We build inspection aircraft to order, mostly one at a time for surveyors and plant operators who bring their own instruments. We need a ducted six-rotor inspection drone that flies in and around buildings.

1. Volume: 40 a year.
2. Size over everything: at most 1,100 mm long, 770 mm wide and 260 mm high. It has to pass 800 mm doorways and fit our van racks.
3. Mass: 10 kg ready to fly, without payload.
4. Payload: 1.4 kg on a standard 1/4-20 camera screw (ISO 1222), good for 3 g, with 12 V and data beside it.
5. Endurance: 15 minutes without payload, hovering on 2,050 W. Customers' chargers suit 44.4 V nominal.
6. Batteries: each separate battery under 100 Wh, for air travel. The set is changed without tools.
7. Knocks: we fly at 1.5 m/s indoors. A bump at that speed must not bring blades into contact with anything. It must survive landing at 1 m/s.
8. Repairs: customers fit a new corner themselves, without drilling.
9. Steadiness: it must push sideways with 5 N while staying level.
10. Sight: a thermal picture, a pilot's picture, and position holding where there is no satellite signal.
11. Safety: someone beside the aircraft, and the pilot by radio, can each take power off all the motors.
12. Weather: IP43.
13. Cost: €9,000 each for parts and labour, and at most €20,000 of tooling in all.

The maker has machining, sheet-metal, printing, routing and electronics benches, and regular suppliers of mouldings, castings, laminates, extrusions, rubber, motors and cameras.

**Design reasoning**

**Fitting six rotors through a door**

1. **Loads.** I expect 10.9 kg empty: 6.7 kg of frame, 0.5 kg of turning parts and 3.7 kg of battery. With payload that is 12.3 kg, or 121 N. The worst knocks are a 1.5 m/s bump and a 1 m/s landing.

2. **Two rows of three.** A ring of six ducts at the 770 mm width limit, with the same rails and webs, leaves bores of about 254 mm and propellers of 241 mm, a disc area of 0.27 m². Two rows of three, only 700 mm wide, take four 292 mm and two 279 mm propellers, 0.39 m². Hover power goes with the inverse root of area, so the ring would need about 2.4 kW and empty the same battery in 14.4 minutes. It fails item 5. The rows also leave a long spine for the equipment.

3. **Tilted rotors.** Upright rotors push sideways only when the aircraft banks. Each rotor therefore leans about its arm: 11° in front, 16° in the middle, 13° at the rear. The corner rotors then have sideways shares of 0.17 (front) and 0.20 (rear). Raising both rotors of one diagonal pair by 8 N each, and lowering the other pair's likewise, gives 2 × 8 × 0.37 = 6 N.

**A shell without moulds**

4. **Sintered PA12 sections.** A carbon laminate shell would be lighter and stiffer. But there are 17 shell and battery housings, and €20,000 of tooling is under €1,200 for each, too little for moulds of this size. I sinter them in PA12 with walls of mostly 2 mm, bond or screw them together, and paint them. Seams are placed so that each section fits the powder bed. Hollow tongues align the sections and pass the cables.

5. **Corner guards.** Corners take most knocks, so they are separate pieces on half laps, with four screws from below. The band is only 9.5 mm thick at the tail (490 − 328 − 152.5). A flat 7075 rib, 6 mm thick, runs through each guard into the shell at both ends. Its 4.5 mm holes on 2.9 mm screws give 0.8 mm of float, and its flanks have 0.6 mm in the shell's grooves, so that a spare should fit without drilling. Elastic glue along the rib's flanks allows for PA12's greater growth with warmth.

6. **Middle rails.** Beside a middle duct the rail is 12 mm wide. It runs solid and unbroken there. Its seam lies 60 mm forward, where it is 25 mm wide, with a bonded wedge tongue.

**Thrust and its way into the body**

7. **Drives.** Each propeller sits directly on a bought outrunner: 0.5 N m rated, 0.6 N m peak. At 11,500 rpm a corner rotor should give 34 N for 0.58 N m, a middle one 29 N for 0.46 N m. Empty hover needs about 18 N each. Two 5 × 13 × 4 ball bearings carry each shaft. The 30 A speed controllers exceed the 19 A peak.

8. **Arms.** A 22 × 1 mm 6061 tube carries 34 N at 153 mm from its root: 5.2 N m over 331 mm³ is 16 MPa. At the pin's hole it may triple to 48 MPa, half of 6061-T6's fatigue strength of about 97 MPa, so strength is ample; the diameter serves stiffness and gives the wires and the motor's plug a 20 mm bore. A turned socket spreads the load into the shell, and a spar across the body joins each pair.

**Battery, payload and electronics**

9. **Six modules in one pack.** One 586 Wh battery could not fly as baggage. Six of 22.2 V × 4.4 Ah are 98 Wh each. Two in series and three in parallel give 44.4 V and 13.2 Ah.

10. **Pack under the spine.** Inside, it would meet the arms' spars. Underneath, its 92 mm width equals the space between the middle bores. It slides on an aluminium rail onto a blind-mate plug, and two sprung pins hold it. The pins are pulled in turn, one hand staying on the handle.

11. **Payload under the chin.** The belly is taken, so the mount lies 415 mm ahead of centre. That shifts the balance by 1.4 × 415 / 12.3 = 47 mm and loads the front rotors to about 25 N. A captive screw, rubber strips and a sprung pin suit ordinary camera bases.

12. **Cooling and control.** The speed controllers sit between finned sinks and a 2 mm aluminium plate. A fan draws air through the spine by filtered belly vents. A latch on the main board works the switch that feeds all six controllers; the button and the radio can each clear it. On the spine the button could lie 96 mm from the nearest bore (√(184² + 167²) − 152.5), but a hand would have to reach there over open rotors. The button therefore sits in the left flank's outer edge, midway between the middle and rear ducts, where it is reached from the side and lies 75 mm from the nearer bore (√(152² + 161²) − 146). It is sunk 6 mm, so that a wall or door frame can't press it. The flank is closed behind it and a nut can't be reached, so the switch is bonded into a boss above the strip antenna.

13. **Sensors.** Thermal camera, pilot's camera, rangefinder and lamps share the nose. Three stereo cameras hold position: two look down from the flanks, one looks aft.

14. **Rain.** The covers, the nose joint and the battery's lid and cap have 1.5 mm closed-cell foam squeezed to 1 mm. Drains are at the belly's low points.

15. **Cables.** Three phase wires run in each arm, through a rubber grommet at its root. Each motor lead has a plug that comes out through a slot, so a motor changes without disturbing the bonded arm. Two holders carry the loom over the flight controller.

**Making**

- Shell, guards, battery housings, sensor bracket, loom holders, cable clamp: sintered PA12.
- Arms: sawn and milled 6061 tube.
- Arm sockets, motor seats, spacers: turned 6061; sockets and seats are also cross-drilled or bored.
- Ribs, rail, central plate, nose panel, payload plate, propeller clamps, ground plane: laser-cut aluminium, drilled, countersunk or bevelled where needed.
- Heat sinks: sawn extrusion.
- Avionics plate: routed phenolic laminate.
- Gaskets, pads, filters, flat grommets, mask: laser-cut foam or rubber. Camera bezels and antenna covers: acetal.
- Main board: etched and assembled FR4.
- Bought: motors, propellers, controllers, cameras, computer, radio, battery modules, connectors, latches, fasteners.

**Assembly and service**

1. Set the inserts, bond the two bodies, the joined flanks and the tail.
2. Fit fan and payload socket to the nose, screw it on, add the payload mount.
3. Glue the ribs into the guards; screw on guards, stick on feet.
4. Wire each arm on the bench, bond and pin it, then fit and plug in its motor.
5. Fit cameras and antennas, bond in the button, then fit battery plug, rail and nose sensors.
6. Stack main board, avionics and central plate from above, then the flight and speed controllers; plug in the loom.
7. Seal and close the covers with eight screws from below.
8. Test rotation and motor cut on a bench supply, then fit propellers.
9. Pack the modules, close the battery and slide it on.

**Check against the brief**

- Size: met, 987 × 700 × 228 mm over screw heads, without the bumper; with it the aircraft must stay within 1,100 × 770 mm.
- Mass: missed, about 10.9 kg against 10. A lighter laminate shell needs moulds beyond the €20,000, and I have yet to work out whether it saves the 0.9 kg and the bumper's mass too. If it does, would you pay for them, or accept 10.9 kg plus the bumper named below?
- Payload: to be tested. At 3 g it pulls 41 N, about 10 N on each plate screw if it hangs centred, more if not. The screw is 1/4-20; an M12 socket 127 mm behind it brings 12 V and data, to be tested with a payload. Level lift falls to 34 / 25 = 1.4 times the weight.
- Endurance and hover power: to be tested. 586 Wh / 2,050 W is 17 minutes to empty; 15 minutes uses 87%. With full payload expect about 14 minutes to empty.
- Voltage: met, 44.4 V.
- Batteries: met, 98 Wh each; the pack changes without tools. To take the six out singly for air travel, twelve screws of the lid and cap must be undone.
- 1.5 m/s bump: missed. I estimate 0.8 to 1.2 m/s at the guards and 1 m/s at the middle rails before the 6.5 mm blade gap or the rail's strength is used up. The slim bands have no room for more, but outside them the width limit leaves (770 − 700) / 2 = 35 mm a side. A soft foam bumper must go round the guards and rails there, with a gap that leaves the button free; its thickness has to be worked out and tested at 1.5 m/s, and it adds mass.
- 1 m/s landing: to be tested; estimated 32 MPa in the frames above the battery rail. The legs are not worked out, and must be before the first drop.
- Corner replacement: to be tested. Screws and ends have 0.8 mm of float, but the ribs only 0.6 mm beside them in the shell.
- Side push: to be tested; 6 N calculated. Test it with full payload too, where a raised front rotor would need 25 + 8 = 33 of its 34 N.
- Sight and position holding: to be tested in flight.
- Motor cut: to be tested on every aircraft. The switch lies 4.5 mm above the left strip antenna, so the radio's range must be tested with it there. A knob less than 31 mm across could still reach the sunk button and stop the motors in flight. That hazard is open: the bumper's gap must be shaped to keep door knobs out and let a finger in.
- IP43: to be tested.
- Volume: not shown. No moulds are needed, but 40 a year means 40 × 17 = 680 sintered housings; machine and bench hours have to be worked out.
- Cost: not costed. Parts and labour have to be added up against €9,000, and tooling, such as a die for the heat sinks, against €20,000. Sintering, flat laser-cut parts and bought drives serve it.
- Also to be tested: controller temperature. I estimate under 80 °C on a 25 °C day; hotter days are open.

The model that follows still has no bumper. I can't release the aircraft until it has one, the sums still missing above are done, all the tests named are passed, with bumper, motor cut and radio range among them, and you have decided on the mass.

design.py (build123d, millimetres) builds the pieces and their assembly, and ends with product, the parts list, where each made piece names the folder of its shop programs. Its other words: bodies: what moves as one, the first standing still; joins: how the copies of a body hold; joints: a tree, each at 0 in the pose drawn; after: joints that move first; holds_by: the pair that keeps a setting, or hand, or load; stops: copies that meet at the end of a range; followers: pushed along until they touch; cables: drawn only; order: each copy with the way it comes from, and how far; show: about six seconds of the product at work; comes_out: pulls right out; yearly: how many are made in a year; spec: the ratings, loads, sizes and flows of such a product; drives: what moves each axis; tools: tool points with their payload; balances: it walks, flies, swims or balances. Part 1 of 4:

FILE: design.py
import math
from bisect import bisect
from functools import cache

from build123d import *


# Six-rotor ducted inspection drone. The nose points to -y; "left" is +x, as the aircraft sees it.

# ---- Airframe ----
LENGTH, WIDTH = 980, 700
FRONT_R, REAR_R = 165, 159  # corners of the outline
WALL = 2
PITCH = 328
CORNER_X, MIDDLE_X = 184, 192
CORNER_BORE, MIDDLE_BORE = 305, 292
FLAT_X, FLAT_Z, FLAT_FRONT, FLAT_REAR = 41, 228, -245, 88  # the flat facet of the spine
NOSE_Z = 202
TAIL_RAMP = [(250, 209), (PITCH, 197), (LENGTH / 2, 157)]  # y, z
EDGE_R, UNDER_R = 3.5, 3  # rounding of the outer edge and of the ducts' outlets
CREST_X, CREST_Y = WIDTH / 2 - EDGE_R, LENGTH / 2 - EDGE_R
WEB_Y = 161  # the webs between the ducts, which carry the legs

# Lines of the skin: for each y, the heights at these distances from the centre line.
STATIONS = (0, 41, 56, 78, 96, 140, 190, 250, 300, 360)
DECK = {
    -490: (210, 205, 201, 193, 186, 175, 167, 157, 149, 141),
    -420: (219, 213, 208, 200, 192, 178, 167, 156, 147, 139),
    -350: (227, 220, 215, 207, 199, 183, 168, 155, 146, 138),
    -290: (233, 225, 220, 212, 205, 188, 170, 155, 147, 140),
    -235: (237, 228, 223, 215, 208, 190, 171, 156, 149, 142),
    -160: (237, 228, 223, 215, 208, 191, 171, 157, 150, 143),
    -80: (237, 228, 223, 216, 209, 193, 175, 161, 152, 144),
    0: (236, 228, 224, 218, 213, 200, 187, 174, 165, 157),
    90: (235, 228, 224, 219, 215, 207, 199, 189, 182, 175),
    160: (229, 222, 219, 216, 213, 207, 201, 192, 186, 181),
    200: (225, 218, 215, 212, 210, 205, 200, 192, 186, 181),
    260: (219, 212, 210, 206, 203, 199, 195, 190, 186, 182),
    328: (209, 205, 202, 197, 190, 185, 182, 180, 179, 180),
    410: (191, 188, 184, 173, 161, 159, 162, 168, 173, 178),
    490: (169, 166, 164, 158, 153, 154, 156, 162, 168, 174),
}
BELLY = {  # inboard of the ducts' outlets
    -490: (113, 113, 113, 123, 131, 136, 139, 129, 118, 110),
    -420: (126, 126, 126, 129, 132, 134, 133, 124, 115, 108),
    -350: (136, 136, 135, 133, 131, 126, 120, 115, 112, 109),
    -290: (123, 123, 122, 120, 118, 115, 112, 112, 113, 113),
    -235: (97, 97, 96, 95, 94, 95, 99, 99, 99, 111),
    -160: (90, 90, 90, 90, 91, 94, 99, 98, 97, 105),
    -80: (88, 88, 88, 88, 89, 94, 99, 99, 101, 107),
    0: (88, 88, 88, 90, 93, 102, 112, 118, 120, 123),
    90: (95, 95, 96, 98, 101, 113, 128, 136, 139, 139),
    160: (95, 95, 95, 95, 95, 106, 131, 138, 141, 142),
    200: (93, 93, 92, 91, 90, 96, 130, 139, 142, 143),
    260: (108, 108, 108, 108, 108, 114, 130, 140, 144, 146),
    328: (123, 123, 123, 123, 124, 127, 132, 139, 145, 148),
    410: (124, 124, 124, 124, 124, 124, 126, 133, 141, 147),
    490: (118, 118, 118, 119, 122, 122, 124, 130, 137, 143),
}
# Creases that bound the spine's ramps, in plan.
NOSE_CREASE = [(54, -CREST_Y), (52, -456), (40, -420), (24, -377), (17, -PITCH), (25, -283), (FLAT_X, FLAT_FRONT)]
HUMP_CREASE = [(FLAT_X, FLAT_REAR), (46, 112), (51, 136), (54, WEB_Y)]
TAIL_CREASE = [HUMP_CREASE[-1], (52, 198), (41, 238), (25, 282), (17, PITCH), (23, 372), (39, 413), (61, 451), (78, CREST_Y)]
# Ducts of one side: centre, bore, and the inlet lip's radius every 30 degrees from outboard round by the rear.
DUCTS = {
    "front": (CORNER_X, -PITCH, CORNER_BORE, (4, 5, 7, 11, 20, 12, 14, 14, 6, 4, 4, 4)),
    "middle": (MIDDLE_X, 0, MIDDLE_BORE, (4, 5, 7, 9, 9, 8, 5, 8, 9, 8, 6, 5)),
    "rear": (CORNER_X, PITCH, CORNER_BORE, (4, 4, 4, 4, 5, 12, 14, 14, 12, 9, 7, 5)),
}
# A leg is the web drawn down: its outline along the web (x, z), and how far each face leans in at the foot.
FOOT_H, LEG_TAPER = 3, 7
LEG_ROOT, FOOT_INNER, FOOT_OUTER, LEG_END = 96, 156, 175, 181
LEG_BLEND = [(111, 88), (125, 78), (137, 64), (146, 46), (152, 24)]

# ---- Sections of the shell, with spigots
SEAM_X, PART_Z, TAIL_Y = 140, 172, 325  # seams, with those on the creases at FLAT_FRONT and FLAT_REAR, so that each section fits the powder bed
BULKHEAD, SPIGOT, GLUE, GAP = 3, 10, 0.3, 0.3  # glue line and free gap, each more than the sintering strays
WEB_SPIGOT, WEB_SPIGOT_Y, WEB_SPIGOT_Z = (24, 40), 159, 142
BODY_SPIGOT, BODY_SPIGOT_Z = (40, 24), 117
PHASE_WAYS = [(-46, -6), (46, -6)]  # for the rear motors' wires, beside the spigot
NOSE_SPIGOT, NOSE_SPIGOT_Z, NOSE_BULKHEAD = (48, 22), 156, 4
TAIL_SPIGOT, TAIL_SPIGOT_Z = (40, 26), 149
NOSE_SCREWS, NOSE_WELLS = [(-36, 160), (36, 160)], [(-22, 112), (22, 112)]  # the upper two go in under the spine cover, the lower two from outside
NOSE_WELL_TILT, NOSE_WELL_SEAT = 20, 5  # the lower two slope, so that a driver passes under the chin and the payload plate
NOSE_WAYS = {"thermal": (-15, 160, 3), "pilot": (-5, 160, 2.6), "payload supply": (5, 160, 2.6), "payload data": (15, 160, 3),
             "right lamp": (-10, 153.5, 2), "lidar": (0, 153.5, 2), "left lamp": (10, 153.5, 2)}  # x, z, cable
SPAR_T, SPAR_IN, SPAR_TOPS = 4, 22, {"front": 134, "middle": 134, "rear": 128}  # a spar across the body takes the 5.3 N m of each pair of arms
COAX_Z = {"front": 122, "rear": 110}
# A flanged frame over each of the front body's keel pads takes the battery's weight to the ducts' walls: 32 MPa in a landing at 1 m/s (1.9 kN on the rail)
FRAME_T, FRAME_TOP, FRAME_FLANGE, FRAME_LIMBER_X = 4, 134, (10, 4), 28
FRAME_WINDOW, FRAME_WINDOW_X = (24, 14), 40  # for the middle motors' wires
# A middle duct's outer rail runs solid and in one piece through its thinnest place, where a side bump of 1 m/s (2.7 kN) gives 41 MPa and takes 4 of the blades' 6.5 gap.
# Its seam lies where it is twice as wide, and has a wedge tongue in a closed pocket, whose glue bears under 3 MPa
BUMPER_SEAM, BUMPER_SOLID, TONGUE_L, TONGUE_WALL = -60, (-66, 45), 26, 3
LAP, GUARD_X, GUARD_Y = 24, 150, 294  # half laps, and where the guards end
GUARD_FLOAT = 0.8
GUARD_LAPS = [(160, 484), (342.5, 306)]
# Guard and supports give 240 to 480 N/mm, so the blades stay clear in a bump of 0.8 to 1.2 m/s.
TAPPING_D, GUARD_SCREW_L, GUARD_SCREW_HEAD = 2.9, 19, 7
RIB_T, RIB_W, RIB_WALL, RIB_PLAY, RIB_HOLE = 6, 10, 1, 0.6, TAPPING_D + 2 * GUARD_FLOAT
RIB_ARC, RIB_SCREWS = (-35, 125), [(160, -30), (158.5, -8.5), (158.5, 98), (160, 120)]  # radii, and degrees round the duct from the aircraft's end toward its side
RIB_EASE, RIB_EASE_SHIFT = 2.5, 3.5  # toward its ends, where it is not bonded, the rib leaves the duct a full wall
RIB_PLANES = {-1: (128, -4, -4.5), 1: (137, 4.5, -2)}  # front and rear: height on the duct's axis, and degrees of rise along x and y
FOOT_X, FOOT_Y = 166, 160.5
WELL_D, WELL_SEAT, WELL_MOUTH = 11, 166, 8.6  # wells for the covers' screws, which go in from below; the mouth takes the cover's peg
SPINE_WELLS = [(side * x, y) for x, y in ((56, -205), (37, 48)) for side in (1, -1)]
# The front pair locates the spine cover. The rear pair has slots, which reach this much further each way, as cover and body shrink unequally along their length
SPINE_FLOAT, SPINE_PEG_FLOAT = 0.4, 0.2
REAR_WELLS = [(side * x, y) for x, y in ((88, 122), (34, 255)) for side in (1, -1)]
SEAL_T, SEAL_GAP, ARCH_W = 1.5, 1, 4  # foam seals, free and squeezed
INLET_Y, OUTLET_Y, VENT, VENT_PITCH, VENT_SLOTS = 290, -346, (36, 4), 6, 10  # cooling air, in the belly
FILTER, FILTER_T, FILTER_SEAT = (42, 64), 2, 3
DRAIN_D, DRAIN_FILTER, DRAINS = 4, 10, {"front": [(0, -40)], "rear": [(78, 196), (-78, 196)]}  # at the lowest points of the belly
LIMBER_D, LIMBER_XS = 6, {"front": (0,), "middle": (0,), "rear": (-50, 50)}  # holes at the foot of each spar lead water to them
INSERT_D, INSERT_L, PILOT_D, CLEAR_D = 4, 6, 2.3, 3.4  # M3 inserts, 2.9 tapping screws, M3 clearance

# ---- Rotors. In a rotor's frame x runs out along the arm and z up the motor's axis.
ARM_Z, SWEEP = 111, 29  # the corner arms lie at SWEEP to the spine
TILTS = {"front": -11, "middle": 16, "rear": -13}  # each rotor leans about its arm, by turns one way and the other
# With the give of its root an arm rings at 35 to 95 Hz, below the 130 to 190 Hz of the rotors in flight.
ARM_D, ARM_WALL, ARM_TIP = 22, 1, 3.5
ARM_SLOT, ARM_SLOT_X, ARM_DRAIN, ARM_DRAIN_X, ARM_CHAMFER = (24, 9), -33, (24, 6), -70, 0.4  # the motor's lead goes in above; the slot below drains the tube
MOTOR_LEAD_D, MOTOR_LEAD = 4.5, [(-18.5, 14.8), (-25, 14.6), (-44, 0)]  # three cores in a sleeve, and their way (x, z) through the slot's grommet
COUPLER, COUPLER_X, COLLAR_T = (13, 5.5, 13), -59, 5  # the MR30 socket for the motor's plug, and where they mate; both lie on edge and come out through the upper slot
LOOP_L, LOOP_R, LOOP_TURNS = 98, 8.2, 2.5  # behind it the phase wires lie coiled: they pay out 65, and the socket needs 50 to stand clear of the arm
SOCKET_D, SOCKET_L, SOCKET_BORE, SOCKET_NECK, SOCKET_GRIP = 26, 30, 22.2, 17, 27
FLARE_D, FLARE_L, FLARE_TIP, FLARE_RIM, FLARE_R = 32, 11, 24, 0.6, 16
WIRE_D, WIRE_PCD, GROMMET_T = 3, 5.4, SOCKET_L - SOCKET_GRIP  # 16 AWG, three through each grommet
PIN_D, PIN_L, PIN_HEAD, PIN_SEAT, PIN_IN, PIN_HOLE = 3, 6, (5, 1), 16, 16, 3.1
SEAT_D, SEAT_LOW, SEAT_TOP, SEAT_CHAMFER, SEAT_WELL = 36, -14, 12, 1, (14, 20)
MOTOR_D, MOTOR_PCD, SHAFT_D = 41.5, 25, 5
MOTOR_HOLES = [(MOTOR_PCD / 2, 0), (0, MOTOR_PCD / 2), (-MOTOR_PCD / 2, 0), (0, -MOTOR_PCD / 2)]
STATOR_D, STATOR_Z, STATOR_H, BEARING, BEARING_ZS = 35, 20, 15, (13, 4), (13, 31)
HUB_D, HUB_Z, HUB_H, BELL_BOSS = 18, 42, 7, 6
DISC_Z, HUB_TOP = HUB_Z + HUB_H / 2, HUB_Z + HUB_H
CLAMP_D, CLAMP_H, CLAMP_PITCH = 20, 2, 12
CORNER_PROP, MIDDLE_PROP = 292, 279  # 11.5 and 11 inches
# A blade: share of the radius, leading edge, trailing edge, angle, thickness.
BLADE = [(0.04, 5, -5, 6, 5), (0.11, 6, -7, 15, 4.6), (0.22, 10, -14, 21, 3.8), (0.36, 13, -19, 19, 3.2), (0.52, 13, -18, 15, 2.7), (0.72, 11, -13, 11, 2.1), (0.9, 9, -9, 9, 1.6), (1, 6.5, -6.5, 8, 1.2)]
# R1 to R6: duct, side, turn (1 is anticlockwise from above), and the way the blades point.
ROTORS = [("front", 1, -1, 35), ("middle", 1, 1, 85), ("rear", 1, -1, -38), ("rear", -1, 1, 115), ("middle", -1, -1, 87), ("front", -1, 1, 59)]

# ---- Nose; x and z as in the aircraft
FACE_Y = -LENGTH / 2
PANEL, PANEL_Z, PANEL_T, PANEL_R = (108, 78), 159, 3, 3
PANEL_SCREWS = [(x, PANEL_Z + z) for x in (-48.5, 48.5) for z in (-33.5, 33.5)]
PORT, PORT_Z, PORT_R, PORT_LEDGE = (94, 62), 162, 9, 2.5  # the opening behind the panel
WINDOW_X, WINDOW_LOW, WINDOW_TOP, BAR_Z, BAR, WINDOW_R = 46, 133, 191, 156.5, 3, 8
THERMAL, THERMAL_D = (-21, 174), 34
PILOT, PILOT_LENS, PILOT_CASE = (23, 175), 16, (19, 19)  # its square front lies flush with the mask
LIDAR, LIDAR_LENS, LIDAR_PITCH = (0, 144.5), 12, 22
LAMPS, LAMP_D = [(-34, 145.5), (34, 145.5)], 13
MASK_T, FLANGE_T, SENSOR_L = 2, 3, 28
SENSOR_SCREWS = [(x + s * half, z) for (x, z), half in ((THERMAL, 8), (PILOT, 7), (LIDAR, 15)) for s in (-1, 1)]
FAN, FAN_L, FAN_Z = 40, 28, 196
FAN_SCREWS = [(-16, FAN_Z - 16), (16, FAN_Z + 16)]
# Payload mount to ISO 1222: a captive 1/4-20 screw and a sprung locating pin 14 ahead of it, which a plain base pushes in. Its plate lies 3 below the chin
PAYLOAD, PAYLOAD_Y, PAYLOAD_Z, PAYLOAD_T, PAYLOAD_SINK = (40, 70), -415, 110, 5, 7.1
GRIP, GRIP_X = (6, 44, 3), 13  # two rubber strips are the payload's seat: 500 N squeezes them 0.4, which keeps the screw tight
PAYLOAD_SEAT, EAR_D, EAR_Y, EAR_HOLE = PAYLOAD_Z - GRIP[2], 18, 40, 7  # the ear takes the payload's safety tether
PAYLOAD_TOP, PAYLOAD_BOSS, PAYLOAD_HOLES = PAYLOAD_Z + PAYLOAD_T, 136, [(x, y) for x in (-13, 13) for y in (-28, 28)]
STUD_D, STUD_NECK, STUD_OUT, STUD_HOLE, WHEEL_D, WHEEL_T = 6.35, 4.7, 4.5, 6.6, 50, 8
STUD_SHANK, STUD_LIFT = PAYLOAD_TOP - PAYLOAD_SEAT, STUD_OUT + 0.5
FLUTES, FLUTE_D, FLUTE_DEPTH = 20, 8, 0.8
DETENT_D, DETENT_L, DETENT_BALL, DETENT_Z, DETENT_GAP = 6, 7, 5, 121, 0.5  # a ball plunger in the wheel's flutes holds it with 0.2 N m, twice what the thread gives back
LOCATOR_D, LOCATOR_L, LOCATOR_OUT, LOCATOR_STROKE, LOCATOR_Y = 4.76, 6.3, 3, 4, -14
LOCATOR_HOLE, LOCATOR_GRIP, LOCATOR_COLLAR = 7, 0.03, (9, 2)
JACK_X, JACK_Y = 19, -288  # beside the whip, so that a straight plug has its way free
JACK_D, JACK_L, JACK_FLANGE, JACK_PITCH, JACK_SEAT = 12, 12, (32, 16, 2), 24, 2  # M12 socket for the payload
WHIP_Y, WHIP_Z, WHIP_D, WHIP_L, KNUCKLE = -212, 71, 7, 162, (-7.2, 104)
WHIP_HOLE, WHIP_HOLES = 3, (126, 149)  # across its outer limb
PYLON, PYLON_WALL, WHIP_FOOT = (14, 26), 3, (9, 3, 13)  # the whip's foot (diameter, from, to) screws onto a jack in the pylon's front wall
SMA_D, SMA_PITCH, SMA_OUT, SMA_BODY, SMA_FERRULE, SMA_NUT = 6.35, 0.71, 8, (8, 8, 9), (4, 8), (8, 2)  # SMA, 1/4-36
BUTTON_Z, BUTTON_SINK, BUTTON_HOLE, BUTTON_FLANGE, BUTTON_SEAT = 164, 7, 19, 24, 4  # in the left flank's outer edge, clear of the rotors; its flange is bonded to a seat so far below the face

# ---- Bays for the odometry cameras and antennas, and the satellite receiver
BEZEL, BEZEL_T, BEZEL_R, BEZEL_PITCH, BEZEL_WINDOW = (132, 30), 2, 5, 120, (92, 18)
CAMERA, STRIP, BAY_PAD, BAY_WAY = (108, 24.5, 12.5), (92, 24, 3), (88, 22), (56, 17)  # the way passes an angled USB plug with the first bend of its lead
BAY_X, BAY_Y, CAMERA_Z, STRIP_Z, TAIL_CAMERA_Z = 324, 164, 110, 147, 137.5
GPS_Y, GPS_Z, GPS_D, GPS_H, GROUND_D, GROUND_T, GROUND_PCD = 418, 128, 40, 16, 72, 2, 52
GPS_SLOT = (5, 33)  # for the receiver's lead: its width, and how far out it reaches; the ground plane covers it
GROUND_HOLES = [(GROUND_PCD / 2 * math.sin(math.radians(a)), GROUND_PCD / 2 * math.cos(math.radians(a))) for a in (0, 120, 240)]

# ---- Inside the body
PLATE_Z, PLATE_T, PLATE_X, PLATE_FRONT, PLATE_REAR, TAB_X = 138, 3, 48, -237, 108, 85
PLATE_TAB, PLATE_SHY = (-188, -114), 4  # the front tabs; the waist keeps this far from the ducts' bores
PLATE_WINDOWS, PLATE_WINDOW_R = {"front": ((56, -151), (22, 32)), "rear": ((46, 84), (16, 32))}, 4  # place and size; the phase wires rise through them
PLATE_SCREWS = [(side * x, y) for x, y in ((60, -180), (60, -122), (66, 101)) for side in (1, -1)]
CENTRAL_T, CLINCH_HOLE = 2, 4.2
PLATE_TOP = PLATE_Z + CENTRAL_T
ESC, ESC_X, ESC_PITCH, ESC_LEADS = (26, 70, 11), 15, 36, 29.5
ESC_YS = {"front": -177, "middle": -104, "rear": 50}
SINK_L, SINK_BASE, FIN_H, FIN_T, FIN_XS = 48, 2, 18, 1, (4, 8.25, 12.5)
CONTROLLER, CONTROLLER_Y, CONTROLLER_EAR, PAD, PAD_T = (46, 62, 16), -26, 2, 10, 10
PADS = [(x, CONTROLLER_Y + y) for x in (-18, 18) for y in (-26, 26)]
HOLDER, HOLDER_YS, HOLDER_PITCH, HOLDER_BAR = (74, 7, 71), (-64.5, 11), 66, 168  # bridges that carry the loom over the flight controller
HOLDER_SCREWS = [(side * HOLDER_PITCH / 2, y) for y in HOLDER_YS for side in (1, -1)]
BOARD_Z, BOARD_T = 132, 2
BOARD_TOP = BOARD_Z + BOARD_T
BOARD_EDGE = [(76, 112), (78, 132), (112, 134), (116, 138), (116, 170), (44, 238)]  # the left half
BOARD_SCREWS = [(side * x, y) for x, y in ((30, 121), (34, 219)) for side in (1, -1)]
SUPPLY_D, RELIEF, RELIEF_Y, RELIEF_Z = 5.5, (42, 7, 6), 242.5, 113  # 10 AWG leads, and the clamp that takes their weight off the terminals
RELIEF_SCREWS = [(side * 17, RELIEF_Y) for side in (1, -1)]
WING_SCREWS = [(side * 96, 175) for side in (1, -1)]
SUPPLY_X, SUPPLY_Y, TERMINAL_H = 9, 222, 10
POWER_X, SIGNAL_X, OUTPUT_YS = 106, 80, {"rear": 141, "middle": 152, "front": 163}
SOCKETS = {"computer": (66, 140), "button": (66, 152), "payload": (66, 164), "radio": (66, 178),
           "right lamp": (-66, 130), "left lamp": (-66, 138), "controller": (-66, 154), "backup": (-66, 172), "fan": (-66, 186), "battery": (-62, 207)}
SPACER_D, SPACER_H = 7, 20
AVIONICS_Z = BOARD_TOP + SPACER_H
AVIONICS_TOP = AVIONICS_Z + PLATE_T
AVIONICS_EDGE = [(55, 114), (55, 212), (24, 244), (21, 290)]  # the left half
COMPUTER, COMPUTER_Y, RADIO, RADIO_Y = (104, 82, 26), 170, (36, 50, 14), 263
COMPUTER_SCREWS = [(x, COMPUTER_Y + y) for x in (-44, 44) for y in (-32, 32)]
RADIO_SCREWS = [(0, RADIO_Y - 18), (0, RADIO_Y + 18)]

# ---- Battery, with an inside
CASE_X, CASE_FRONT, CASE_REAR, CAP_REAR, CASE_Z, CASE_TOP, CASE_R, LID_T = 46, -176, 200, 286, 19, 77, 6, 3
MODULE, MODULE_X, CROSS_WALL, FOAM_T = (39, 115, 54), 24, 7, 3
MODULE_PITCH = (CASE_REAR - CASE_FRONT - CROSS_WALL) / 3
MODULE_YS = [CASE_FRONT + (CROSS_WALL + MODULE_PITCH) / 2 + k * MODULE_PITCH for k in range(3)]
LID_ROWS = [CASE_FRONT + CROSS_WALL / 2 + k * MODULE_PITCH for k in range(4)]
LID_SCREWS = [(x, y) for y in LID_ROWS for x in (-37, 37)]
# One row of round holes locates the lid. The other rows are slots, which reach this much further each way, as lid and case shrink unequally along their length
LID_FIXED_ROW, LID_FLOAT = LID_ROWS[2], 0.4
CAP_SCREWS, DOWEL_D, DOWEL_L, CAP_SEAT = [(x, z) for x in (-39, 39) for z in (43, 63)], 8, 3, 7  # the dowels locate the cap and keep its inserts clear of the cells
SLIDE_PLAY, NOTCH_PLAY, LID_TOP = 0.5, (0.8, 0.1), CASE_TOP + LID_T  # the left notch leaves play ahead of its latch pin, and next to none behind
# The right notch is longer, so the pins are freed in turn with one hand on the handle: with the left one pulled the pack comes back this far onto the right one,
# and the left one rests on the rail's edge. The right pin is also a safety catch, at which all contacts are still made.
SAFETY_TRAVEL = 4
RIM_Z, CAP_FRONT, LEAD_WAY = CASE_TOP - SEAL_GAP, CASE_REAR + SEAL_GAP, (13, 31, 72)  # the way for the leads: half its width, bottom, top
LID_WELL, LID_SEAT, LID_LAND = 6.2, LID_TOP + 1, (10, 3)  # the wells for the screws' heads, their floor, and the lands that carry the lid on both sides of a slot
MOUTH_L, MOUTH_SIDE, MOUTH_HIGH = 30, 2.5, 2  # the flare at the front of the lid's slot
HANDLE, HANDLE_BAR, HANDLE_Z = [(39, CAP_REAR - 4), (29, CAP_REAR + 35)], (8, 10), 53  # half of its centre line, which tapers to keep out of the rear ducts' wash
RAIL_X, RAIL_T, RAIL_FRONT, RAIL_REAR, RAIL_Z = 30, 3, -160, 250, LID_TOP + SEAL_GAP
TIP_TAPER, TIP_BEVEL, TIP_ANGLE, OVER_TRAVEL = (4.5, 16), 1, 10, 0.5  # the rail's tips lead the battery on, and stop it this far past its place
RAIL_PAD, RAIL_PAD_X, RAIL_PAD_YS = (8, 12), 24.5, (-140, 208)
RAIL_TOP, RAIL_SINK, KEEL_X, KEEL_YS = RAIL_Z + RAIL_T, 6.8, 22, (-135, 60, 178)
RAIL_SCREWS = [(x, y) for y in KEEL_YS for x in (-12, 12)]
CONNECTOR, CONNECTOR_Y, CONNECTOR_Z, CONNECTOR_KEY = (30, 20, 10), 232, 87.5, (1.2, 3)  # CONNECTOR_Y: the plug's face
SOCKET_Y, TOWER_X, TOWER_REAR = CONNECTOR_Y + 2, 18.5, 256  # the socket's face; a foam seal lies between the two
LATCH_Y, LATCH_Z, LATCH_D, LATCH_SLEEVE, LATCH_IN, LATCH_STROKE = 216, RAIL_Z + RAIL_T / 2, 4, 8, 3.5, 5
# The protection unit stands on two spacers behind the case, open on all sides until the cap goes over it. Each module has a keyed power plug and a balance plug in its front.
GUARD_UNIT, GUARD_UNIT_Z, GUARD_SPACER, CAP_DRAIN = (64, 42, 14), 45, 30, (0, 208)
GUARD_UNIT_Y, GUARD_UNIT_HOLES = CASE_REAR + DOWEL_L + GUARD_SPACER + GUARD_UNIT[2], [(side * 27, -16.5) for side in (1, -1)]  # its rear face, and its screws
MODULE_PORT_X, MODULE_PORT_ZS, BALANCE_PORT, OUTPUT_PORT_Z, DATA_PORT_Z = 8.5, (12, 1, -10), (24.5, 5.2), -13, 5  # from the unit's middle; a balance socket lies so far above its module's

# ---- Plugs: width, thickness and height of the grip. Each has a keyed nose that goes this far into its socket.
PLUGS = {"USB plug": (12.4, 6.5, 18), "Angled USB plug": (12.4, 14, 9), "Signal plug": (10, 4.2, 6), "Loom plug": (18, 4.2, 6), "Balance plug": (14, 4.2, 6),
         "Phase plug": (13, 5.5, 8), "Supply plug": (10, 5.2, 8), "Module plug": (15.6, 8.2, 12), "Output plug": (21, 10.5, 16), "Coax plug": (8, 8, 10)}
PLUG_NOSE, PLUG_GRIP = 4, 0.02  # the sprung contacts of a socket are drawn this much tight


# ==== The skin ====

def through(xs, values, x):
    """The value at x on a smooth curve that passes through the given ones and never overshoots them."""
    k = min(max(bisect(xs, x) - 1, 0), len(xs) - 2)
    rates = [(b - a) / (q - p) for a, b, p, q in zip(values, values[1:], xs, xs[1:])]
    slopes = [rates[0], *(2 * p * q / (p + q) if p * q > 0 else 0 for p, q in zip(rates, rates[1:])), rates[-1]]
    h = xs[k + 1] - xs[k]
    t = (x - xs[k]) / h
    return (1 + 2 * t) * (1 - t) ** 2 * values[k] + t * (1 - t) ** 2 * h * slopes[k] + t * t * (3 - 2 * t) * values[k + 1] + t * t * (t - 1) * h * slopes[k + 1]


def height(lines, x, y):
    return through(list(lines), [through(STATIONS, row, abs(x)) for row in lines.values()], y)


def spine_z(y):
    """Height of the nose ramp, the flat facet and the tail ramp."""
    if y < FLAT_REAR:
        return min(FLAT_Z, FLAT_Z + (y - FLAT_FRONT) * (FLAT_Z - NOSE_Z) / (LENGTH / 2 + FLAT_FRONT))
    return through(*zip((FLAT_REAR, FLAT_Z), *TAIL_RAMP), y)


def top_z(x, y):
    return min(height(DECK, x, y), spine_z(y))


def belly_z(x, y):
    return height(BELLY, x, y)


def leg_drop(x, y):
    """How far the leg reaches below the belly at this point of a web."""
    if abs(y) != WEB_Y or not LEG_ROOT < x < LEG_END:
        return 0
    if x >= FOOT_INNER:
        return (belly_z(x, y) - FOOT_H) * min(1, (LEG_END - x) / (LEG_END - FOOT_OUTER))
    return belly_z(x, y) - through(*zip((LEG_ROOT, belly_z(LEG_ROOT, y)), *LEG_BLEND, (FOOT_INNER, FOOT_H)), x)


def steps(start, end, count):
    return [start + (end - start) * k / count for k in range(count + 1)]


def line(a, b, count):
    return [a, *list(zip(steps(a[0], b[0], count), steps(a[1], b[1], count)))[1:-1], b]


def curve(points):
    return Edge.make_spline([Vector(p) for p in points], parameters=list(range(len(points))))


def crests():
    """The outer edge of one side from nose to tail, less its rounding: runs of points for each of the three ducts."""
    def corner(radius, end):
        return [(WIDTH / 2 - radius + (radius - EDGE_R) * math.sin(a), end * (LENGTH / 2 - radius + (radius - EDGE_R) * math.cos(a))) for a in steps(0, math.pi / 2, 6)]

    front, rear = corner(FRONT_R, -1), corner(REAR_R, 1)[::-1]
    side = lambda *ys: [line((CREST_X, a), (CREST_X, b), 5) for a, b in zip(ys, ys[1:])]
    return [[line(NOSE_CREASE[0], front[0], 9), front, *side(front[-1][1], -280, -230, -WEB_Y)], side(-WEB_Y, -95, -45, 45, 95, WEB_Y), [*side(WEB_Y, 230, 280, rear[0][1]), rear, line(rear[-1], TAIL_CREASE[-1], 9)]]


def creases():
    """The edge of the spine from nose to tail, in runs of points."""
    node = (FLAT_X, -WEB_Y)
    return [NOSE_CREASE, line(NOSE_CREASE[-1], node, 4), line(node, HUMP_CREASE[0], 16), HUMP_CREASE, TAIL_CREASE]


def web(start, legs):
    """The middle of a web from the spine to the outer edge, in runs of points."""
    stops = [(x, start[1]) for x in (start[0], LEG_ROOT, FOOT_INNER, FOOT_OUTER, LEG_END, CREST_X)]
    if not legs:
        return [line(start, stops[-1], 12)]
    return [line(a, b, count) for a, b, count in zip(stops, stops[1:], (3, 7, 3, 3, 6))]


def lip(level, reach, radius, inset):
    """(s, z) from a wall at s = 0 round a lip and on along the surface level(s) to s = reach."""
    radius = max((radius ** -4 + (0.75 * reach) ** -4) ** -0.25, inset + 0.6)  # a narrow land takes a smaller lip
    slope = math.atan((level(min(radius + 3, reach)) - level(radius - 3)) / (min(radius + 3, reach) - radius + 3))
    centre = level(radius) - radius / math.cos(slope)
    arc = [(radius - (radius - inset) * math.cos(a), centre + (radius - inset) * math.sin(a)) for a in steps(0, math.pi / 2 - slope, 3)]
    start, off = arc[-1][0], arc[-1][1] - level(arc[-1][0]) + inset
    return arc + [(s, level(s) - inset + off * (reach - s) / (reach - start)) for s in steps(start, reach, 3)[1:]]


def duct_profile(name, x, y, inset):
    """The skin's section from a point of the belly round the duct's wall to the same point of the deck."""
    cx, cy, bore, radii = DUCTS[name]
    far = math.hypot(x - cx, y - cy)
    reach = far - bore / 2
    at = lambda s: (x + (cx - x) * (reach - s) / far, y + (cy - y) * (reach - s) / far)
    radius = through(range(-30, 391, 30), (radii[-1], *radii, *radii[:2]), math.degrees(math.atan2(y - cy, x - cx)) % 360)
    inlet = lip(lambda s: top_z(*at(s)), reach, radius, inset)
    outlet = [(s, -z) for s, z in lip(lambda s: -belly_z(*at(s)), reach, UNDER_R, inset)][::-1]
    drop = 0 if inset else leg_drop(x, y)
    share = drop / (belly_z(x, y) - FOOT_H)
    taper, sole = LEG_TAPER * share ** 2, share ** 4
    foot = [(s + taper * (reach - s) / reach, z - drop + sole * (outlet[0][1] - z) * (k < 4)) for k, (s, z) in enumerate(outlet)]
    foot[4:] = [(s, z + foot[3][1] - outlet[3][1] + drop) for s, z in foot[4:]]
    return [(*at(s), z) for s, z in (*foot, (inset, outlet[-1][1] + 3), *inlet)]


def edge_profile(x, y, inset):
    """The section of the outer edge, from belly to deck."""
    low, high, radius = belly_z(x, y) + inset, top_z(x, y) - inset, FRONT_R if y < 0 else REAR_R
    if inset:
        return [(x, y, low), (x, y, high)]
    out = Vector(*(math.copysign(max(abs(v) - size / 2 + radius, 0), v) for v, size in ((x, WIDTH), (y, LENGTH)))).normalized() * EDGE_R
    turn = [(math.sin(a), EDGE_R * (1 - math.cos(a))) for a in steps(0, math.pi / 2, 3)]
    return [(x + out.X * s, y + out.Y * s, low + z) for s, z in turn] + [(x + out.X * s, y + out.Y * s, high - z) for s, z in turn[::-1]]


def lofted(runs, bands):
    """Faces lofted through the rings that the profiles' points form, band by band."""
    rings = [Wire([curve([profile[k] for profile in run]) for run in runs]) for k in range(bands[-1] + 1)]
    return [face for a, b in zip(bands, bands[1:]) for face in Shell.make_loft(rings[a:b + 1], ruled=b - a == 1).faces()]


@cache
def skin(inset=0.0):
    """The airframe as one solid; with an inset, the room inside its wall."""
    back = lambda runs: [run[::-1] for run in runs[::-1]]
    (ahead, abeam, astern), spine = crests(), creases()
    edge = ahead + abeam + astern
    front_web, rear_web = web(spine[2][0], not inset), web(spine[4][0], not inset)
    borders = {"front": spine[:2] + front_web + back(ahead),
               "middle": spine[2:4] + rear_web + back(abeam) + back(front_web),
               "rear": spine[4:] + back(astern) + back(rear_web)}
    left = [face for name, runs in borders.items() for face in lofted([[duct_profile(name, *p, inset) for p in run] for run in runs], (0, 3, 6, 7, 8, 11, 14))]
    across = lambda p: line(p, (-p[0], p[1]), 3)
    outline = [*edge, across(TAIL_CREASE[-1]), *back([[(-x, y) for x, y in run] for run in edge]), across(NOSE_CREASE[0])[::-1]]
    level = lambda p, run: [(p[0], *q[1:]) for q in edge_profile(*run[0], inset)] if run[0][0] == -run[-1][0] else edge_profile(*p, inset)
    rim = lofted([[level(p, run) for p in run] for run in outline], (0, 1) if inset else (0, 3, 4, 7))
    facets = [Face.make_surface_from_curves(*(curve([(side * x, y, surface(x, y) - up * inset) for x, y in run]) for side in (1, -1)))
              for run in spine for surface, up in ((top_z, 1), (belly_z, -1))]
    return Solid(Shell([*left, *(face.mirror(Plane.YZ) for face in left), *rim, *facets])).fix()


# ==== Features that several pieces share; each works in the part that is being built ====

CUT, KEEP = Mode.SUBTRACT, Mode.INTERSECT


def block(x0, x1, y0, y1, z0=-10, z1=260):
    (x0, x1), (y0, y1), (z0, z1) = sorted((x0, x1)), sorted((y0, y1)), sorted((z0, z1))
    return Solid.make_box(x1 - x0, y1 - y0, z1 - z0, Plane((x0, y0, z0)))


def brick(x0, x1, y0, y1, z0=-10, z1=260, mode=Mode.ADD):
    add(block(x0, x1, y0, y1, z0, z1), mode=mode)


def rod(d, z0, z1, mode=Mode.ADD):
    add(Solid.make_cylinder(d / 2, abs(z1 - z0), Plane((0, 0, min(z0, z1)))), mode=mode)


def pad(size, radius, z0, z1, mode=Mode.ADD):
    outline = Wire.make_rect(*size[:2], Plane((0, 0, z0)))
    add(Solid.extrude(Face(outline.fillet_2d(radius, outline.vertices())), (0, 0, z1 - z0)), mode=mode)


def turned(*points, mode=Mode.ADD):
    """A body of revolution about z through (radius, z) points."""
    add(Solid.revolve(Face(Wire.make_polygon([(r, 0, z) for r, z in points])), 360, Axis.Z), mode=mode)


def both_sides(half):
    return [*half, *[(-x, y) for x, y in half[::-1]]]


def grown(size, by):
    return (size[0] + 2 * by, size[1] + 2 * by)


def facing(origin, way):
    """A place whose z points the given way; its x lies along x, or along y where z does."""
    return Plane(origin, x_dir=(0, 1, 0) if way[0] else (1, 0, 0), z_dir=way).location


UP, DOWN, AFT, AHEAD = (0, 0, 1), (0, 0, -1), (0, 1, 0), (0, -1, 0)


def spigot(size, length=SPIGOT):
    """A hollow tongue, through which the cables pass from section to section."""
    pad(size, 5, -2, length)
    pad(grown(size, -2.5), 3, -BULKHEAD - 3, length, CUT)


def socket_boss(size):
    pad(grown(size, BULKHEAD), 8, 0, SPIGOT, CUT)


def socket_hole(size):
    pad(grown(size, GLUE), 5 + GLUE, -1, SPIGOT + 1, CUT)


def insert_hole():
    rod(INSERT_D, -INSERT_L - 2, 0.5, CUT)


def well_holes():
    rod(7, 60, WELL_SEAT, CUT)
    rod(CLEAR_D, WELL_SEAT, PART_Z, CUT)
    rod(WELL_MOUTH, PART_Z - 2, PART_Z + 1, CUT)


def bay_boss(unit):
    pad(grown(BEZEL, WALL + 0.4), BEZEL_R + WALL, -30, WALL, CUT)
    pad(grown(unit, WALL + 0.3), 5, 0, unit[2] + SEAL_GAP + WALL, CUT)
    brick(-BEZEL[0] / 2, BEZEL[0] / 2, -4, 4, 0, 12, CUT)


def bay_holes(unit):
    """Recess for a cover, pocket for the unit and its pad, way for its plug and pilots for two screws; z points into the shell."""
    pad(grown(BEZEL, 0.4), BEZEL_R + 0.4, -30, 0, CUT)
    pad(grown(unit, 0.3), 3, 0, unit[2] + SEAL_GAP, CUT)
    pad(BAY_WAY, 4, 0, CAMERA[2] + SEAL_GAP + WALL + 1, CUT)
    with Locations((-BEZEL_PITCH / 2, 0), (BEZEL_PITCH / 2, 0)):
        rod(PILOT_D, 0, 10, CUT)


def belly_place(y, span=FILTER[1]):
    """A place on the belly's centre line; z points into the shell."""
    slope = (belly_z(0, y + span / 2) - belly_z(0, y - span / 2)) / span
    return facing((0, y, belly_z(0, y)), (0, -slope, 1))


def vent_boss():
    pad(grown(FILTER, WALL + 0.2), 6, -10, FILTER_SEAT + WALL, CUT)


def vent_holes():
    pad(grown(FILTER, 0.2), 4, -10, FILTER_SEAT, CUT)
    with GridLocations(1, VENT_PITCH, 1, VENT_SLOTS):
        pad(VENT, 1.4, 0, FILTER_SEAT + WALL + 1, CUT)


def drain_places(body):
    return [Pos(x, y, round(belly_z(x, y)) - 1) for x, y in DRAINS[body]]


def drain():
    """A hole through the belly, with a flat land for its filter."""
    rod(DRAIN_FILTER + 3, 0, WALL)
    rod(DRAIN_D, 0, WALL + 3, CUT)


def rotor_place(duct, side):
    """The frame of a rotor: its origin is where the motor's axis crosses the arm's."""
    x, y, _, _ = DUCTS[duct]
    heading = math.radians({"front": SWEEP - 90, "middle": 0, "rear": 90 - SWEEP}[duct])
    along = Vector(side * math.cos(heading), math.sin(heading), 0)
    up = Vector(UP).rotate(Axis((0, 0, 0), along), TILTS[duct] * side)
    return Plane(Vector(side * x, y, ARM_Z) - Vector(up.X, up.Y, 0) * DISC_Z, x_dir=along, z_dir=up).location


def root_x(duct):
    """Where an arm meets its duct's wall, in the rotor's frame."""
    return -DUCTS[duct][2] / 2 - 0.5


def root_place(duct, side):
    """The seat of an arm's socket: z points out along the arm, x up the motor's axis."""
    return rotor_place(duct, side) * Plane((root_x(duct), 0, 0), x_dir=UP, z_dir=(1, 0, 0)).location


def window_places(window):
    x, y = PLATE_WINDOWS[window][0]
    return [Pos(side * x, y, PLATE_Z) for side in (1, -1)]


def edging_notches():
    """Room in the two bodies' bulkheads for the edging of the plate's rear windows."""
    with Locations(*window_places("rear")):
        pad(grown(PLATE_WINDOWS["rear"][1], 2.5), PLATE_WINDOW_R, -2, 1, CUT)


def arm_boss():
    """The boss for an arm's socket. Its collar keeps a full wall round the flare's recess where the duct curves away from it"""
    rod(SOCKET_D + 7, -SOCKET_L, 8, CUT)
    rod(FLARE_D + 2 * (GAP + WALL), -WALL, 8, CUT)


def arm_holes():
    """The seat of an arm's socket: a lead-in, four ribs that centre it in its glue line, and a shoulder for the head of its pin."""
    bore = Solid.make_cylinder(SOCKET_D / 2 + GLUE, SOCKET_L + 3, Plane((0, 0, -SOCKET_L - 3)))
    ribs = [Rot(0, 0, angle) * block(-SOCKET_D, SOCKET_D, -1, 1, -SOCKET_L - 4, -2) for angle in (45, 135)]
    rod(FLARE_D + 2 * GAP, 0, 8, CUT)
    add(bore.cut(*ribs).solids(), mode=CUT)
    turned((0, -SOCKET_L - 3), (SOCKET_D / 2, -SOCKET_L - 3), (SOCKET_D / 2, -3), (SOCKET_D / 2 + 1, 0), (0, 0), mode=CUT)
    with Locations(facing((0, 0, -PIN_IN), (1, 0, 0))):
        rod(PIN_D + GAP, 0, PIN_SEAT, CUT)
        rod(PIN_HEAD[0] + 1, PIN_SEAT, 40, CUT)


def spar_y(duct):
    return round((root_place(duct, 1) * Pos(0, 0, -SPAR_IN)).position.Y)


def spar(duct):
    brick(-SEAM_X, SEAM_X, spar_y(duct) - SPAR_T / 2, spar_y(duct) + SPAR_T / 2, 0, SPAR_TOPS[duct], CUT)


def keel_frame(y):
    """Its flange points to the middle of the body, away from the rising phase wires."""
    width, thick = FRAME_FLANGE
    brick(-SEAM_X, SEAM_X, y - FRAME_T / 2, y + FRAME_T / 2, 0, FRAME_TOP, CUT)
    brick(-SEAM_X, SEAM_X, y, y - math.copysign(width, y), FRAME_TOP - thick, FRAME_TOP, CUT)


def limber_holes(y, xs):
    with Locations(*[facing((x, y, belly_z(x, y) + WALL + LIMBER_D / 2 + 0.3), AFT) for x in xs]):
        rod(LIMBER_D, -SPAR_T / 2 - 0.5, SPAR_T / 2 + 0.5, CUT)


def coax_hole(y, z):
    with Locations(facing((0, y, z), AFT)):
        rod(9, -SPAR_T, SPAR_T, CUT)


def lead_grooves():
    with Locations(*[facing((side * SUPPLY_X, 0, 0), AFT) for side in (1, -1)]):
        rod(SUPPLY_D - 0.2, -RELIEF[1], RELIEF[1], CUT)


def lap_z(x, y):
    return round((top_z(x, y) + belly_z(x, y)) / 2)


def tongue(play=0):
    """The wedge on the left front side section; with play, its pocket in the rear one. Its outer face bears, the others have a glue line."""
    outer, top = WIDTH / 2 - TONGUE_WALL, round(top_z(CREST_X, BUMPER_SEAM)) - TONGUE_WALL - 1 + play

    def section_at(y, beyond):
        inner = MIDDLE_X + math.sqrt(MIDDLE_BORE ** 2 / 4 - y ** 2) + TONGUE_WALL - play
        low = round(belly_z(CREST_X, y)) + TONGUE_WALL + 1 - play
        return Wire.make_polygon([(x, y + beyond, z) for x, z in ((inner, low), (outer, low), (outer, top), (inner, top))])

    return Solid.make_loft([section_at(BUMPER_SEAM - 1, 0), section_at(BUMPER_SEAM + TONGUE_L, play)], ruled=True)


def round_duct(end, radius, angle):
    return (CORNER_X + radius * math.sin(math.radians(angle)), end * (PITCH + radius * math.cos(math.radians(angle))))


def rib_plane(end):
    """The underside of a left guard's rib."""
    z, along_x, along_y = RIB_PLANES[end]
    a, b = math.tan(math.radians(along_x)), math.tan(math.radians(along_y))
    return Plane((CORNER_X, end * PITCH, z), x_dir=(1, 0, a), z_dir=(-a, -b, 1))


def on_rib(end, x, y):
    """The point of a rib's outline that lies, at half its thickness, over this point of the plan."""
    middle = rib_plane(end).offset(RIB_T / 2)
    return tuple(middle.to_local_coords(middle.intersect(Axis((x, y, 0), UP))))[:2]


def rib_holes(end):
    return [on_rib(end, *round_duct(end, *place)) for place in RIB_SCREWS]


def rib_screws(end, side=1):
    """Where a rib's screws bear; z points up."""
    plane, flip = rib_plane(end), lambda v: Vector(side * v.X, v.Y, v.Z)
    return [Plane(flip(plane.from_local_coords((u, v, 0))), z_dir=flip(plane.z_dir)).location for u, v in rib_holes(end)]

def rib_plan(end, by):
    """A left rib's outline in plan, grown by so much."""
    inset, corner = RIB_WALL + RIB_PLAY - by, FRONT_R if end < 0 else REAR_R
    inner, outer = CORNER_BORE / 2 + inset, CORNER_BORE / 2 + inset + RIB_W + 2 * by
    beyond = math.degrees((by + GUARD_FLOAT) / inner) if by else 0
    first, last = RIB_ARC[0] - beyond, RIB_ARC[1] + beyond
    arcs = [Edge.make_three_point_arc(*[round_duct(end, radius, angle) for angle in steps(first, last, 2)]) for radius in (inner, outer)]
    sector = Face(Wire([*arcs, *[Edge.make_line(arcs[0] @ t, arcs[1] @ t) for t in (0, 1)]]))
    eased = sector - Face(Wire.make_circle(inner + RIB_EASE, Plane((*round_duct(end, -RIB_EASE_SHIFT, sum(RIB_ARC) / 2), 0), x_dir=(-1, -end, 0))))
    hull = Wire.make_rect(WIDTH - 2 * inset, LENGTH - 2 * inset)
    return (eased & Face(hull.fillet_2d(corner - inset, hull.vertices()))).faces()[0]


def rib_groove(end, side=1, wall=0):
    """Cuts the groove that a rib enters from below; with a wall, the room that its housing takes."""
    below = rib_plane(end).location * block(-250, 250, -250, 250, -80, RIB_T + wall)
    groove = (Solid.extrude(rib_plan(end, RIB_PLAY + wall), (0, 0, 200)) & below).solids()[0]
    add(groove if side > 0 else groove.mirror(Plane.YZ), mode=CUT)


def rib_housing(end, side, screw):
    rib_groove(end, side, WALL)
    with Locations(rib_screws(end, side)[screw]):
        rod(9, 0, 22, CUT)


def rib_seat(end, side, screws):
    rib_groove(end, side)
    with Locations(*rib_screws(end, side)[screws]):
        rod(PILOT_D, 0, 20, CUT)


def web_place(side, end):
    return facing((side * SEAM_X, end * WEB_SPIGOT_Y, WEB_SPIGOT_Z), (-side, 0, 0))


def bay_place(side, end):
    return Location((side * BAY_X, end * BAY_Y, CAMERA_Z if end < 0 else STRIP_Z), (0, 0, 90))


BODY_JOINT = facing((0, FLAT_REAR, BODY_SPIGOT_Z), AHEAD)
NOSE_JOINT = facing((0, FLAT_FRONT, NOSE_SPIGOT_Z), AFT)
TAIL_JOINT = facing((0, TAIL_Y, TAIL_SPIGOT_Z), AHEAD)
TAIL_BAY = facing((0, LENGTH / 2 - BEZEL_T, TAIL_CAMERA_Z), AHEAD)
NOSE_WELL_PLACES = [facing((x, FLAT_FRONT, z), AHEAD) * Rot(NOSE_WELL_TILT, 0, 0) for x, z in NOSE_WELLS]
NOSE_WELL_INSERTS = [well * Pos(0, 0, -1) for well in NOSE_WELL_PLACES]
UPRIGHT = Rot(0, 0, 90)
JACK = belly_place(JACK_Y, JACK_FLANGE[0]) * Pos(JACK_X, 0, JACK_SEAT) * UPRIGHT
WHIP = facing((0, WHIP_Y, WHIP_Z), AHEAD)
FERRULE = facing((0, SMA_BODY[1] / 2 + SMA_FERRULE[1], -PYLON_WALL - SMA_BODY[2] + SMA_BODY[0] / 2), AFT)  # the end of the jack's ferrule, in the whip's frame
DETENT = facing((0, PAYLOAD_Y - WHEEL_D / 2 - DETENT_GAP, DETENT_Z), AFT)
GUARD_UNIT_POSTS = [facing((x, CASE_REAR + DOWEL_L, GUARD_UNIT_Z + z), AFT) for x, z in GUARD_UNIT_HOLES]
PAYLOAD_POSTS = [facing((x, PAYLOAD_Y + y, PAYLOAD_TOP), DOWN) for x, y in PAYLOAD_HOLES]

# The sockets of the bought units: the plug that each takes, and its place on the unit, with z pointing out of it.
PORTS = {
    "Thermal camera": {"data": ("USB plug", facing((0, 0, -SENSOR_L), DOWN) * UPRIGHT)},
    "Pilot camera": {"data": ("Signal plug", facing((0, 0, -SENSOR_L), DOWN) * UPRIGHT)},
    "Lidar": {"data": ("Signal plug", facing((0, 0, -SENSOR_L), DOWN))},
    "Odometry camera": {"data": ("Angled USB plug", Pos(0, 0, CAMERA[2]) * UPRIGHT)},
    "Speed controller": {"phases": ("Phase plug", Pos(0, ESC_LEADS, ESC[2]))},
    "Motor socket": {"motor": ("Phase plug", Pos(0, 0, COUPLER[2]))},
    "Flight controller": {name: (kind, Pos(x, y, CONTROLLER[2]) * UPRIGHT) for name, kind, x, y in (
        ("board", "Loom plug", -6, 14), ("backup", "Signal plug", 6, 14), ("computer", "Signal plug", -6, -4), ("radio", "Signal plug", 6, -4), ("lidar", "Signal plug", -6, -19), ("receiver", "Signal plug", 6, -19))},
    "Computer": {
        **{name: (kind, facing((x, -COMPUTER[1] / 2, 14), AHEAD) * UPRIGHT) for name, kind, x in (
            ("right camera", "USB plug", -26), ("thermal", "USB plug", -13), ("controller", "Signal plug", 0), ("payload", "Signal plug", 13), ("left camera", "USB plug", 26))},
        "tail camera": ("USB plug", facing((-23, COMPUTER[1] / 2, 14), AFT) * UPRIGHT), "radio": ("Signal plug", facing((0, COMPUTER[1] / 2, 10), AFT)),
        "board": ("Supply plug", facing((COMPUTER[0] / 2, 20, 14), (1, 0, 0)))},
    "Radio": {
        **{name: (kind, Pos(x, y, RADIO[2])) for name, kind, x, y in (
            ("left antenna", "Coax plug", 12, -13), ("right antenna", "Coax plug", -12, -13), ("board", "Signal plug", 0, -17), ("controller", "Signal plug", 0, -6), ("pilot", "Signal plug", 0, 5))},
        "computer": ("Signal plug", facing((0, -RADIO[1] / 2, 10), AHEAD)), "whip": ("Coax plug", facing((9, RADIO[1] / 2, 7), AFT))},
    "Protection unit": {
        **{("power", side, row): ("Module plug", Pos(side * MODULE_PORT_X, z, GUARD_UNIT[2])) for side in (1, -1) for row, z in enumerate(MODULE_PORT_ZS)},
        **{("balance", side, row): ("Balance plug", Pos(side * BALANCE_PORT[0], z + BALANCE_PORT[1], GUARD_UNIT[2])) for side in (1, -1) for row, z in enumerate(MODULE_PORT_ZS)},
        "output": ("Output plug", facing((0, OUTPUT_PORT_Z, 0), DOWN)), "data": ("Signal plug", facing((0, DATA_PORT_Z, 0), DOWN))},
}


def plug_nose(kind, mode=Mode.ADD):
    less = 1 + PLUG_GRIP * (mode == CUT)
    w, t = PLUGS[kind][0] / 2 - less, min(PLUGS[kind][1], 6.5) / 2 - less
    if kind == "Coax plug":
        rod(2 * t, -PLUG_NOSE, 0, mode)
    else:
        add(Solid.extrude(Face(Wire.make_polygon([(-w, -t), (w, -t), (w, t - 1), (w - 1, t), (-w, t)])), (0, 0, -PLUG_NOSE)), mode=mode)


def sockets(unit):
    for kind, place in PORTS.get(unit, {}).values():
        with Locations(place):
            plug_nose(kind, CUT)


def connector_pocket(y, z0, z1):
    """A pocket with two keyways, into which a half of the power connector drops with its leads on; y is its middle."""
    width, length, _ = CONNECTOR
    brick(-width / 2 - GLUE, width / 2 + GLUE, y - length / 2, y + length / 2, z0, z1, CUT)
    brick(-width / 2 - CONNECTOR_KEY[0] - GLUE, width / 2 + CONNECTOR_KEY[0] + GLUE, y - CONNECTOR_KEY[1] / 2 - GLUE, y + CONNECTOR_KEY[1] / 2 + GLUE, z0, z1, CUT)


# ==== Shell ====

def make_front_body():
    roots = [root_place(duct, side) for duct in ("front", "middle") for side in (1, -1)]
    posts, shaft = [p for p in PLATE_SCREWS if p[1] < FLAT_REAR], SMA_BODY[0] / 2 + GAP
    with BuildPart() as room:
        add(skin(WALL) & block(BULKHEAD - SEAM_X, SEAM_X - BULKHEAD, FLAT_FRONT + NOSE_BULKHEAD, FLAT_REAR + 1, 0, PART_Z + 1))
        brick(-SEAM_X, SEAM_X, FLAT_REAR - BULKHEAD, FLAT_REAR + 2, 0, PLATE_Z, CUT)
        with Locations(BODY_JOINT):
            socket_boss(BODY_SPIGOT)
        with Locations(web_place(1, -1), web_place(-1, -1)):
            socket_boss(WEB_SPIGOT)
        with Locations(*roots):
            arm_boss()
        with Locations(*SPINE_WELLS):
            rod(WELL_D, 60, 200, CUT)
        with Locations(*posts):
            rod(9, 60, PLATE_Z, CUT)
        with Locations(*NOSE_WELL_INSERTS):
            rod(9, -10, 0, CUT)
        spar("front")
        spar("middle")
        for y in KEEL_YS[:2]:
            keel_frame(y)
    with BuildPart() as body:
        add(skin() & block(-SEAM_X, SEAM_X, FLAT_FRONT, FLAT_REAR, 0, PART_Z))
        add(room.part, mode=CUT)
        for y in KEEL_YS[:2]:
            with Locations((0, y)):
                pad((2 * KEEL_X, 16), 4, RAIL_TOP, belly_z(0, y) + 6)
        with Locations((0, WHIP_Y + PYLON[1] / 2)):  # pylon of the video antenna
            pad(PYLON, 2, WHIP_Z - 6.5, belly_z(0, WHIP_Y) + 5)
        with Locations(WHIP):  # its jack is let down this shaft by its lead and pushed forward through the wall; the shaft keeps it from turning
            brick(-shaft, shaft, -shaft, 40, -PYLON_WALL, WALL - PYLON[1], CUT)
            rod(SMA_D + 2 * GAP, -PYLON_WALL, 1, CUT)
        with Locations(BODY_JOINT):
            socket_hole(BODY_SPIGOT)
            with Locations(*PHASE_WAYS):
                pad((14, 14), 4, -1, BULKHEAD + 1, CUT)
        with Locations(web_place(1, -1), web_place(-1, -1)):
            socket_hole(WEB_SPIGOT)
        with Locations(NOSE_JOINT):
            pad(grown(NOSE_SPIGOT, 0.3), 5.3, -1, NOSE_BULKHEAD + 1, CUT)
        with Locations(*[facing((x, FLAT_FRONT, z), AFT) for x, z in NOSE_SCREWS]):
            rod(CLEAR_D, -1, NOSE_BULKHEAD + 1, CUT)
        with Locations(*roots):
            arm_holes()
        edging_notches()
        for y in (spar_y("front"), *KEEL_YS[:2]):
            coax_hole(y, COAX_Z["front"])
        for duct in ("front", "middle"):
            limber_holes(spar_y(duct), LIMBER_XS[duct])
        for y in KEEL_YS[:2]:
            limber_holes(y, (-FRAME_LIMBER_X, FRAME_LIMBER_X))
        with Locations(*[facing((side * FRAME_WINDOW_X, KEEL_YS[0], ARM_Z), AFT) for side in (1, -1)]):
            pad(FRAME_WINDOW, 6, -FRAME_T, FRAME_T, CUT)
        with Locations(*drain_places("front")):
            drain()
        with Locations(*NOSE_WELL_INSERTS):
            rod(INSERT_D + 1, 0, 4, CUT)
        with Locations(facing((0, spar_y("middle"), ARM_Z + 3), AFT)):  # window for the middle motors' wires
            pad((28, 23), 4, -SPAR_T, SPAR_T, CUT)
        with Locations(*SPINE_WELLS):
            well_holes()
        for width, reach, floor in ((CLEAR_D, SPINE_FLOAT, WELL_SEAT), (WELL_MOUTH, SPINE_PEG_FLOAT, PART_Z - 2)):
            with BuildSketch(Plane.XY.offset(floor)):
                with Locations(*SPINE_WELLS[2:]):
                    SlotOverall(width + 2 * reach, width, rotation=90)
            extrude(amount=PART_Z - floor, mode=CUT)
        with Locations(*NOSE_WELL_INSERTS, *[(x, y, PLATE_Z) for x, y in posts], *[facing((x, y, RAIL_TOP), DOWN) for x, y in RAIL_SCREWS if y < FLAT_REAR]):
            insert_hole()
    return body.part


def make_rear_body():
    roots = [root_place("rear", side) for side in (1, -1)]
    posts = [(x, y, PLATE_Z) for x, y in PLATE_SCREWS if y > FLAT_REAR] + [(x, y, BOARD_Z) for x, y in BOARD_SCREWS + WING_SCREWS]
    _, length, high = CONNECTOR
    with BuildPart() as room:
        add(skin(WALL) & block(BULKHEAD - SEAM_X, SEAM_X - BULKHEAD, FLAT_REAR - 1, TAIL_Y - BULKHEAD, 0, PART_Z + 1))
        brick(-SEAM_X, SEAM_X, FLAT_REAR - 2, FLAT_REAR + BULKHEAD, 0, PLATE_Z, CUT)
        with Locations(TAIL_JOINT):
            socket_boss(TAIL_SPIGOT)
        with Locations(web_place(1, 1), web_place(-1, 1)):
            socket_boss(WEB_SPIGOT)
        with Locations(*roots):
            arm_boss()
        with Locations(*REAR_WELLS):
            rod(WELL_D, 60, 200, CUT)
        with Locations(*posts):
            rod(9, -70, 0, CUT)
        with Locations(belly_place(INLET_Y)):
            vent_boss()
        spar("rear")
        with Locations((0, RELIEF_Y)):
            pad(RELIEF, 2, 60, RELIEF_Z, CUT)
    with BuildPart() as body:
        add(skin() & block(-SEAM_X, SEAM_X, FLAT_REAR, TAIL_Y, 0, PART_Z))
        add(room.part, mode=CUT)
        brick(-KEEL_X, KEEL_X, KEEL_YS[2] - 8, CONNECTOR_Y, RAIL_TOP, 104)  # keel, which holds the power plug
        connector_pocket(CONNECTOR_Y - length / 2, RAIL_Z, CONNECTOR_Z + high / 2 + GLUE)
        with Locations((0, CONNECTOR_Y - length / 2)):
            pad((26, 14), 3, CONNECTOR_Z, 110, CUT)
        edging_notches()
        coax_hole(spar_y("rear"), COAX_Z["rear"])
        limber_holes(spar_y("rear"), LIMBER_XS["rear"])
        with Locations(*drain_places("rear")):
            drain()
        with Locations((0, RELIEF_Y, RELIEF_Z)):
            lead_grooves()
        with Locations(*RELIEF_SCREWS):
            rod(PILOT_D, RELIEF_Z - 8, RELIEF_Z, CUT)
        with Locations(BODY_JOINT):
            spigot(BODY_SPIGOT)
            with Locations(*PHASE_WAYS):
                pad((14, 14), 4, -BULKHEAD - 1, 1, CUT)
        with Locations(TAIL_JOINT):
            socket_hole(TAIL_SPIGOT)
        with Locations(web_place(1, 1), web_place(-1, 1)):
            socket_hole(WEB_SPIGOT)
        with Locations(*roots):
            arm_holes()
        with Locations(*REAR_WELLS):
            well_holes()
        with Locations(*posts, *[facing((x, y, RAIL_TOP), DOWN) for x, y in RAIL_SCREWS if y > FLAT_REAR]):
            insert_hole()
        with Locations(belly_place(INLET_Y)):
            vent_holes()
    return body.part


def arch(y, inset, foot=PART_Z - 5):
    """The outline of a cover's open end, a little inside the skin; its x and y are the aircraft's x and z."""
    x, centre, bore, _ = DUCTS["front" if y < 0 else "middle"]
    half, top = x - math.sqrt(bore ** 2 / 4 - (y - centre) ** 2) - 0.7 - inset, FLAT_Z - 3 - inset
    return Face(Wire.make_polygon(both_sides([(half, foot), (half, top - 16), (half - 6, top - 8), (FLAT_X - 1 - inset / 2, top)])))


def arch_slab(y, inset, y0, y1):
    return Solid.extrude(facing((0, y1, 0), AHEAD) * arch(y, inset), (0, y0 - y1, 0))
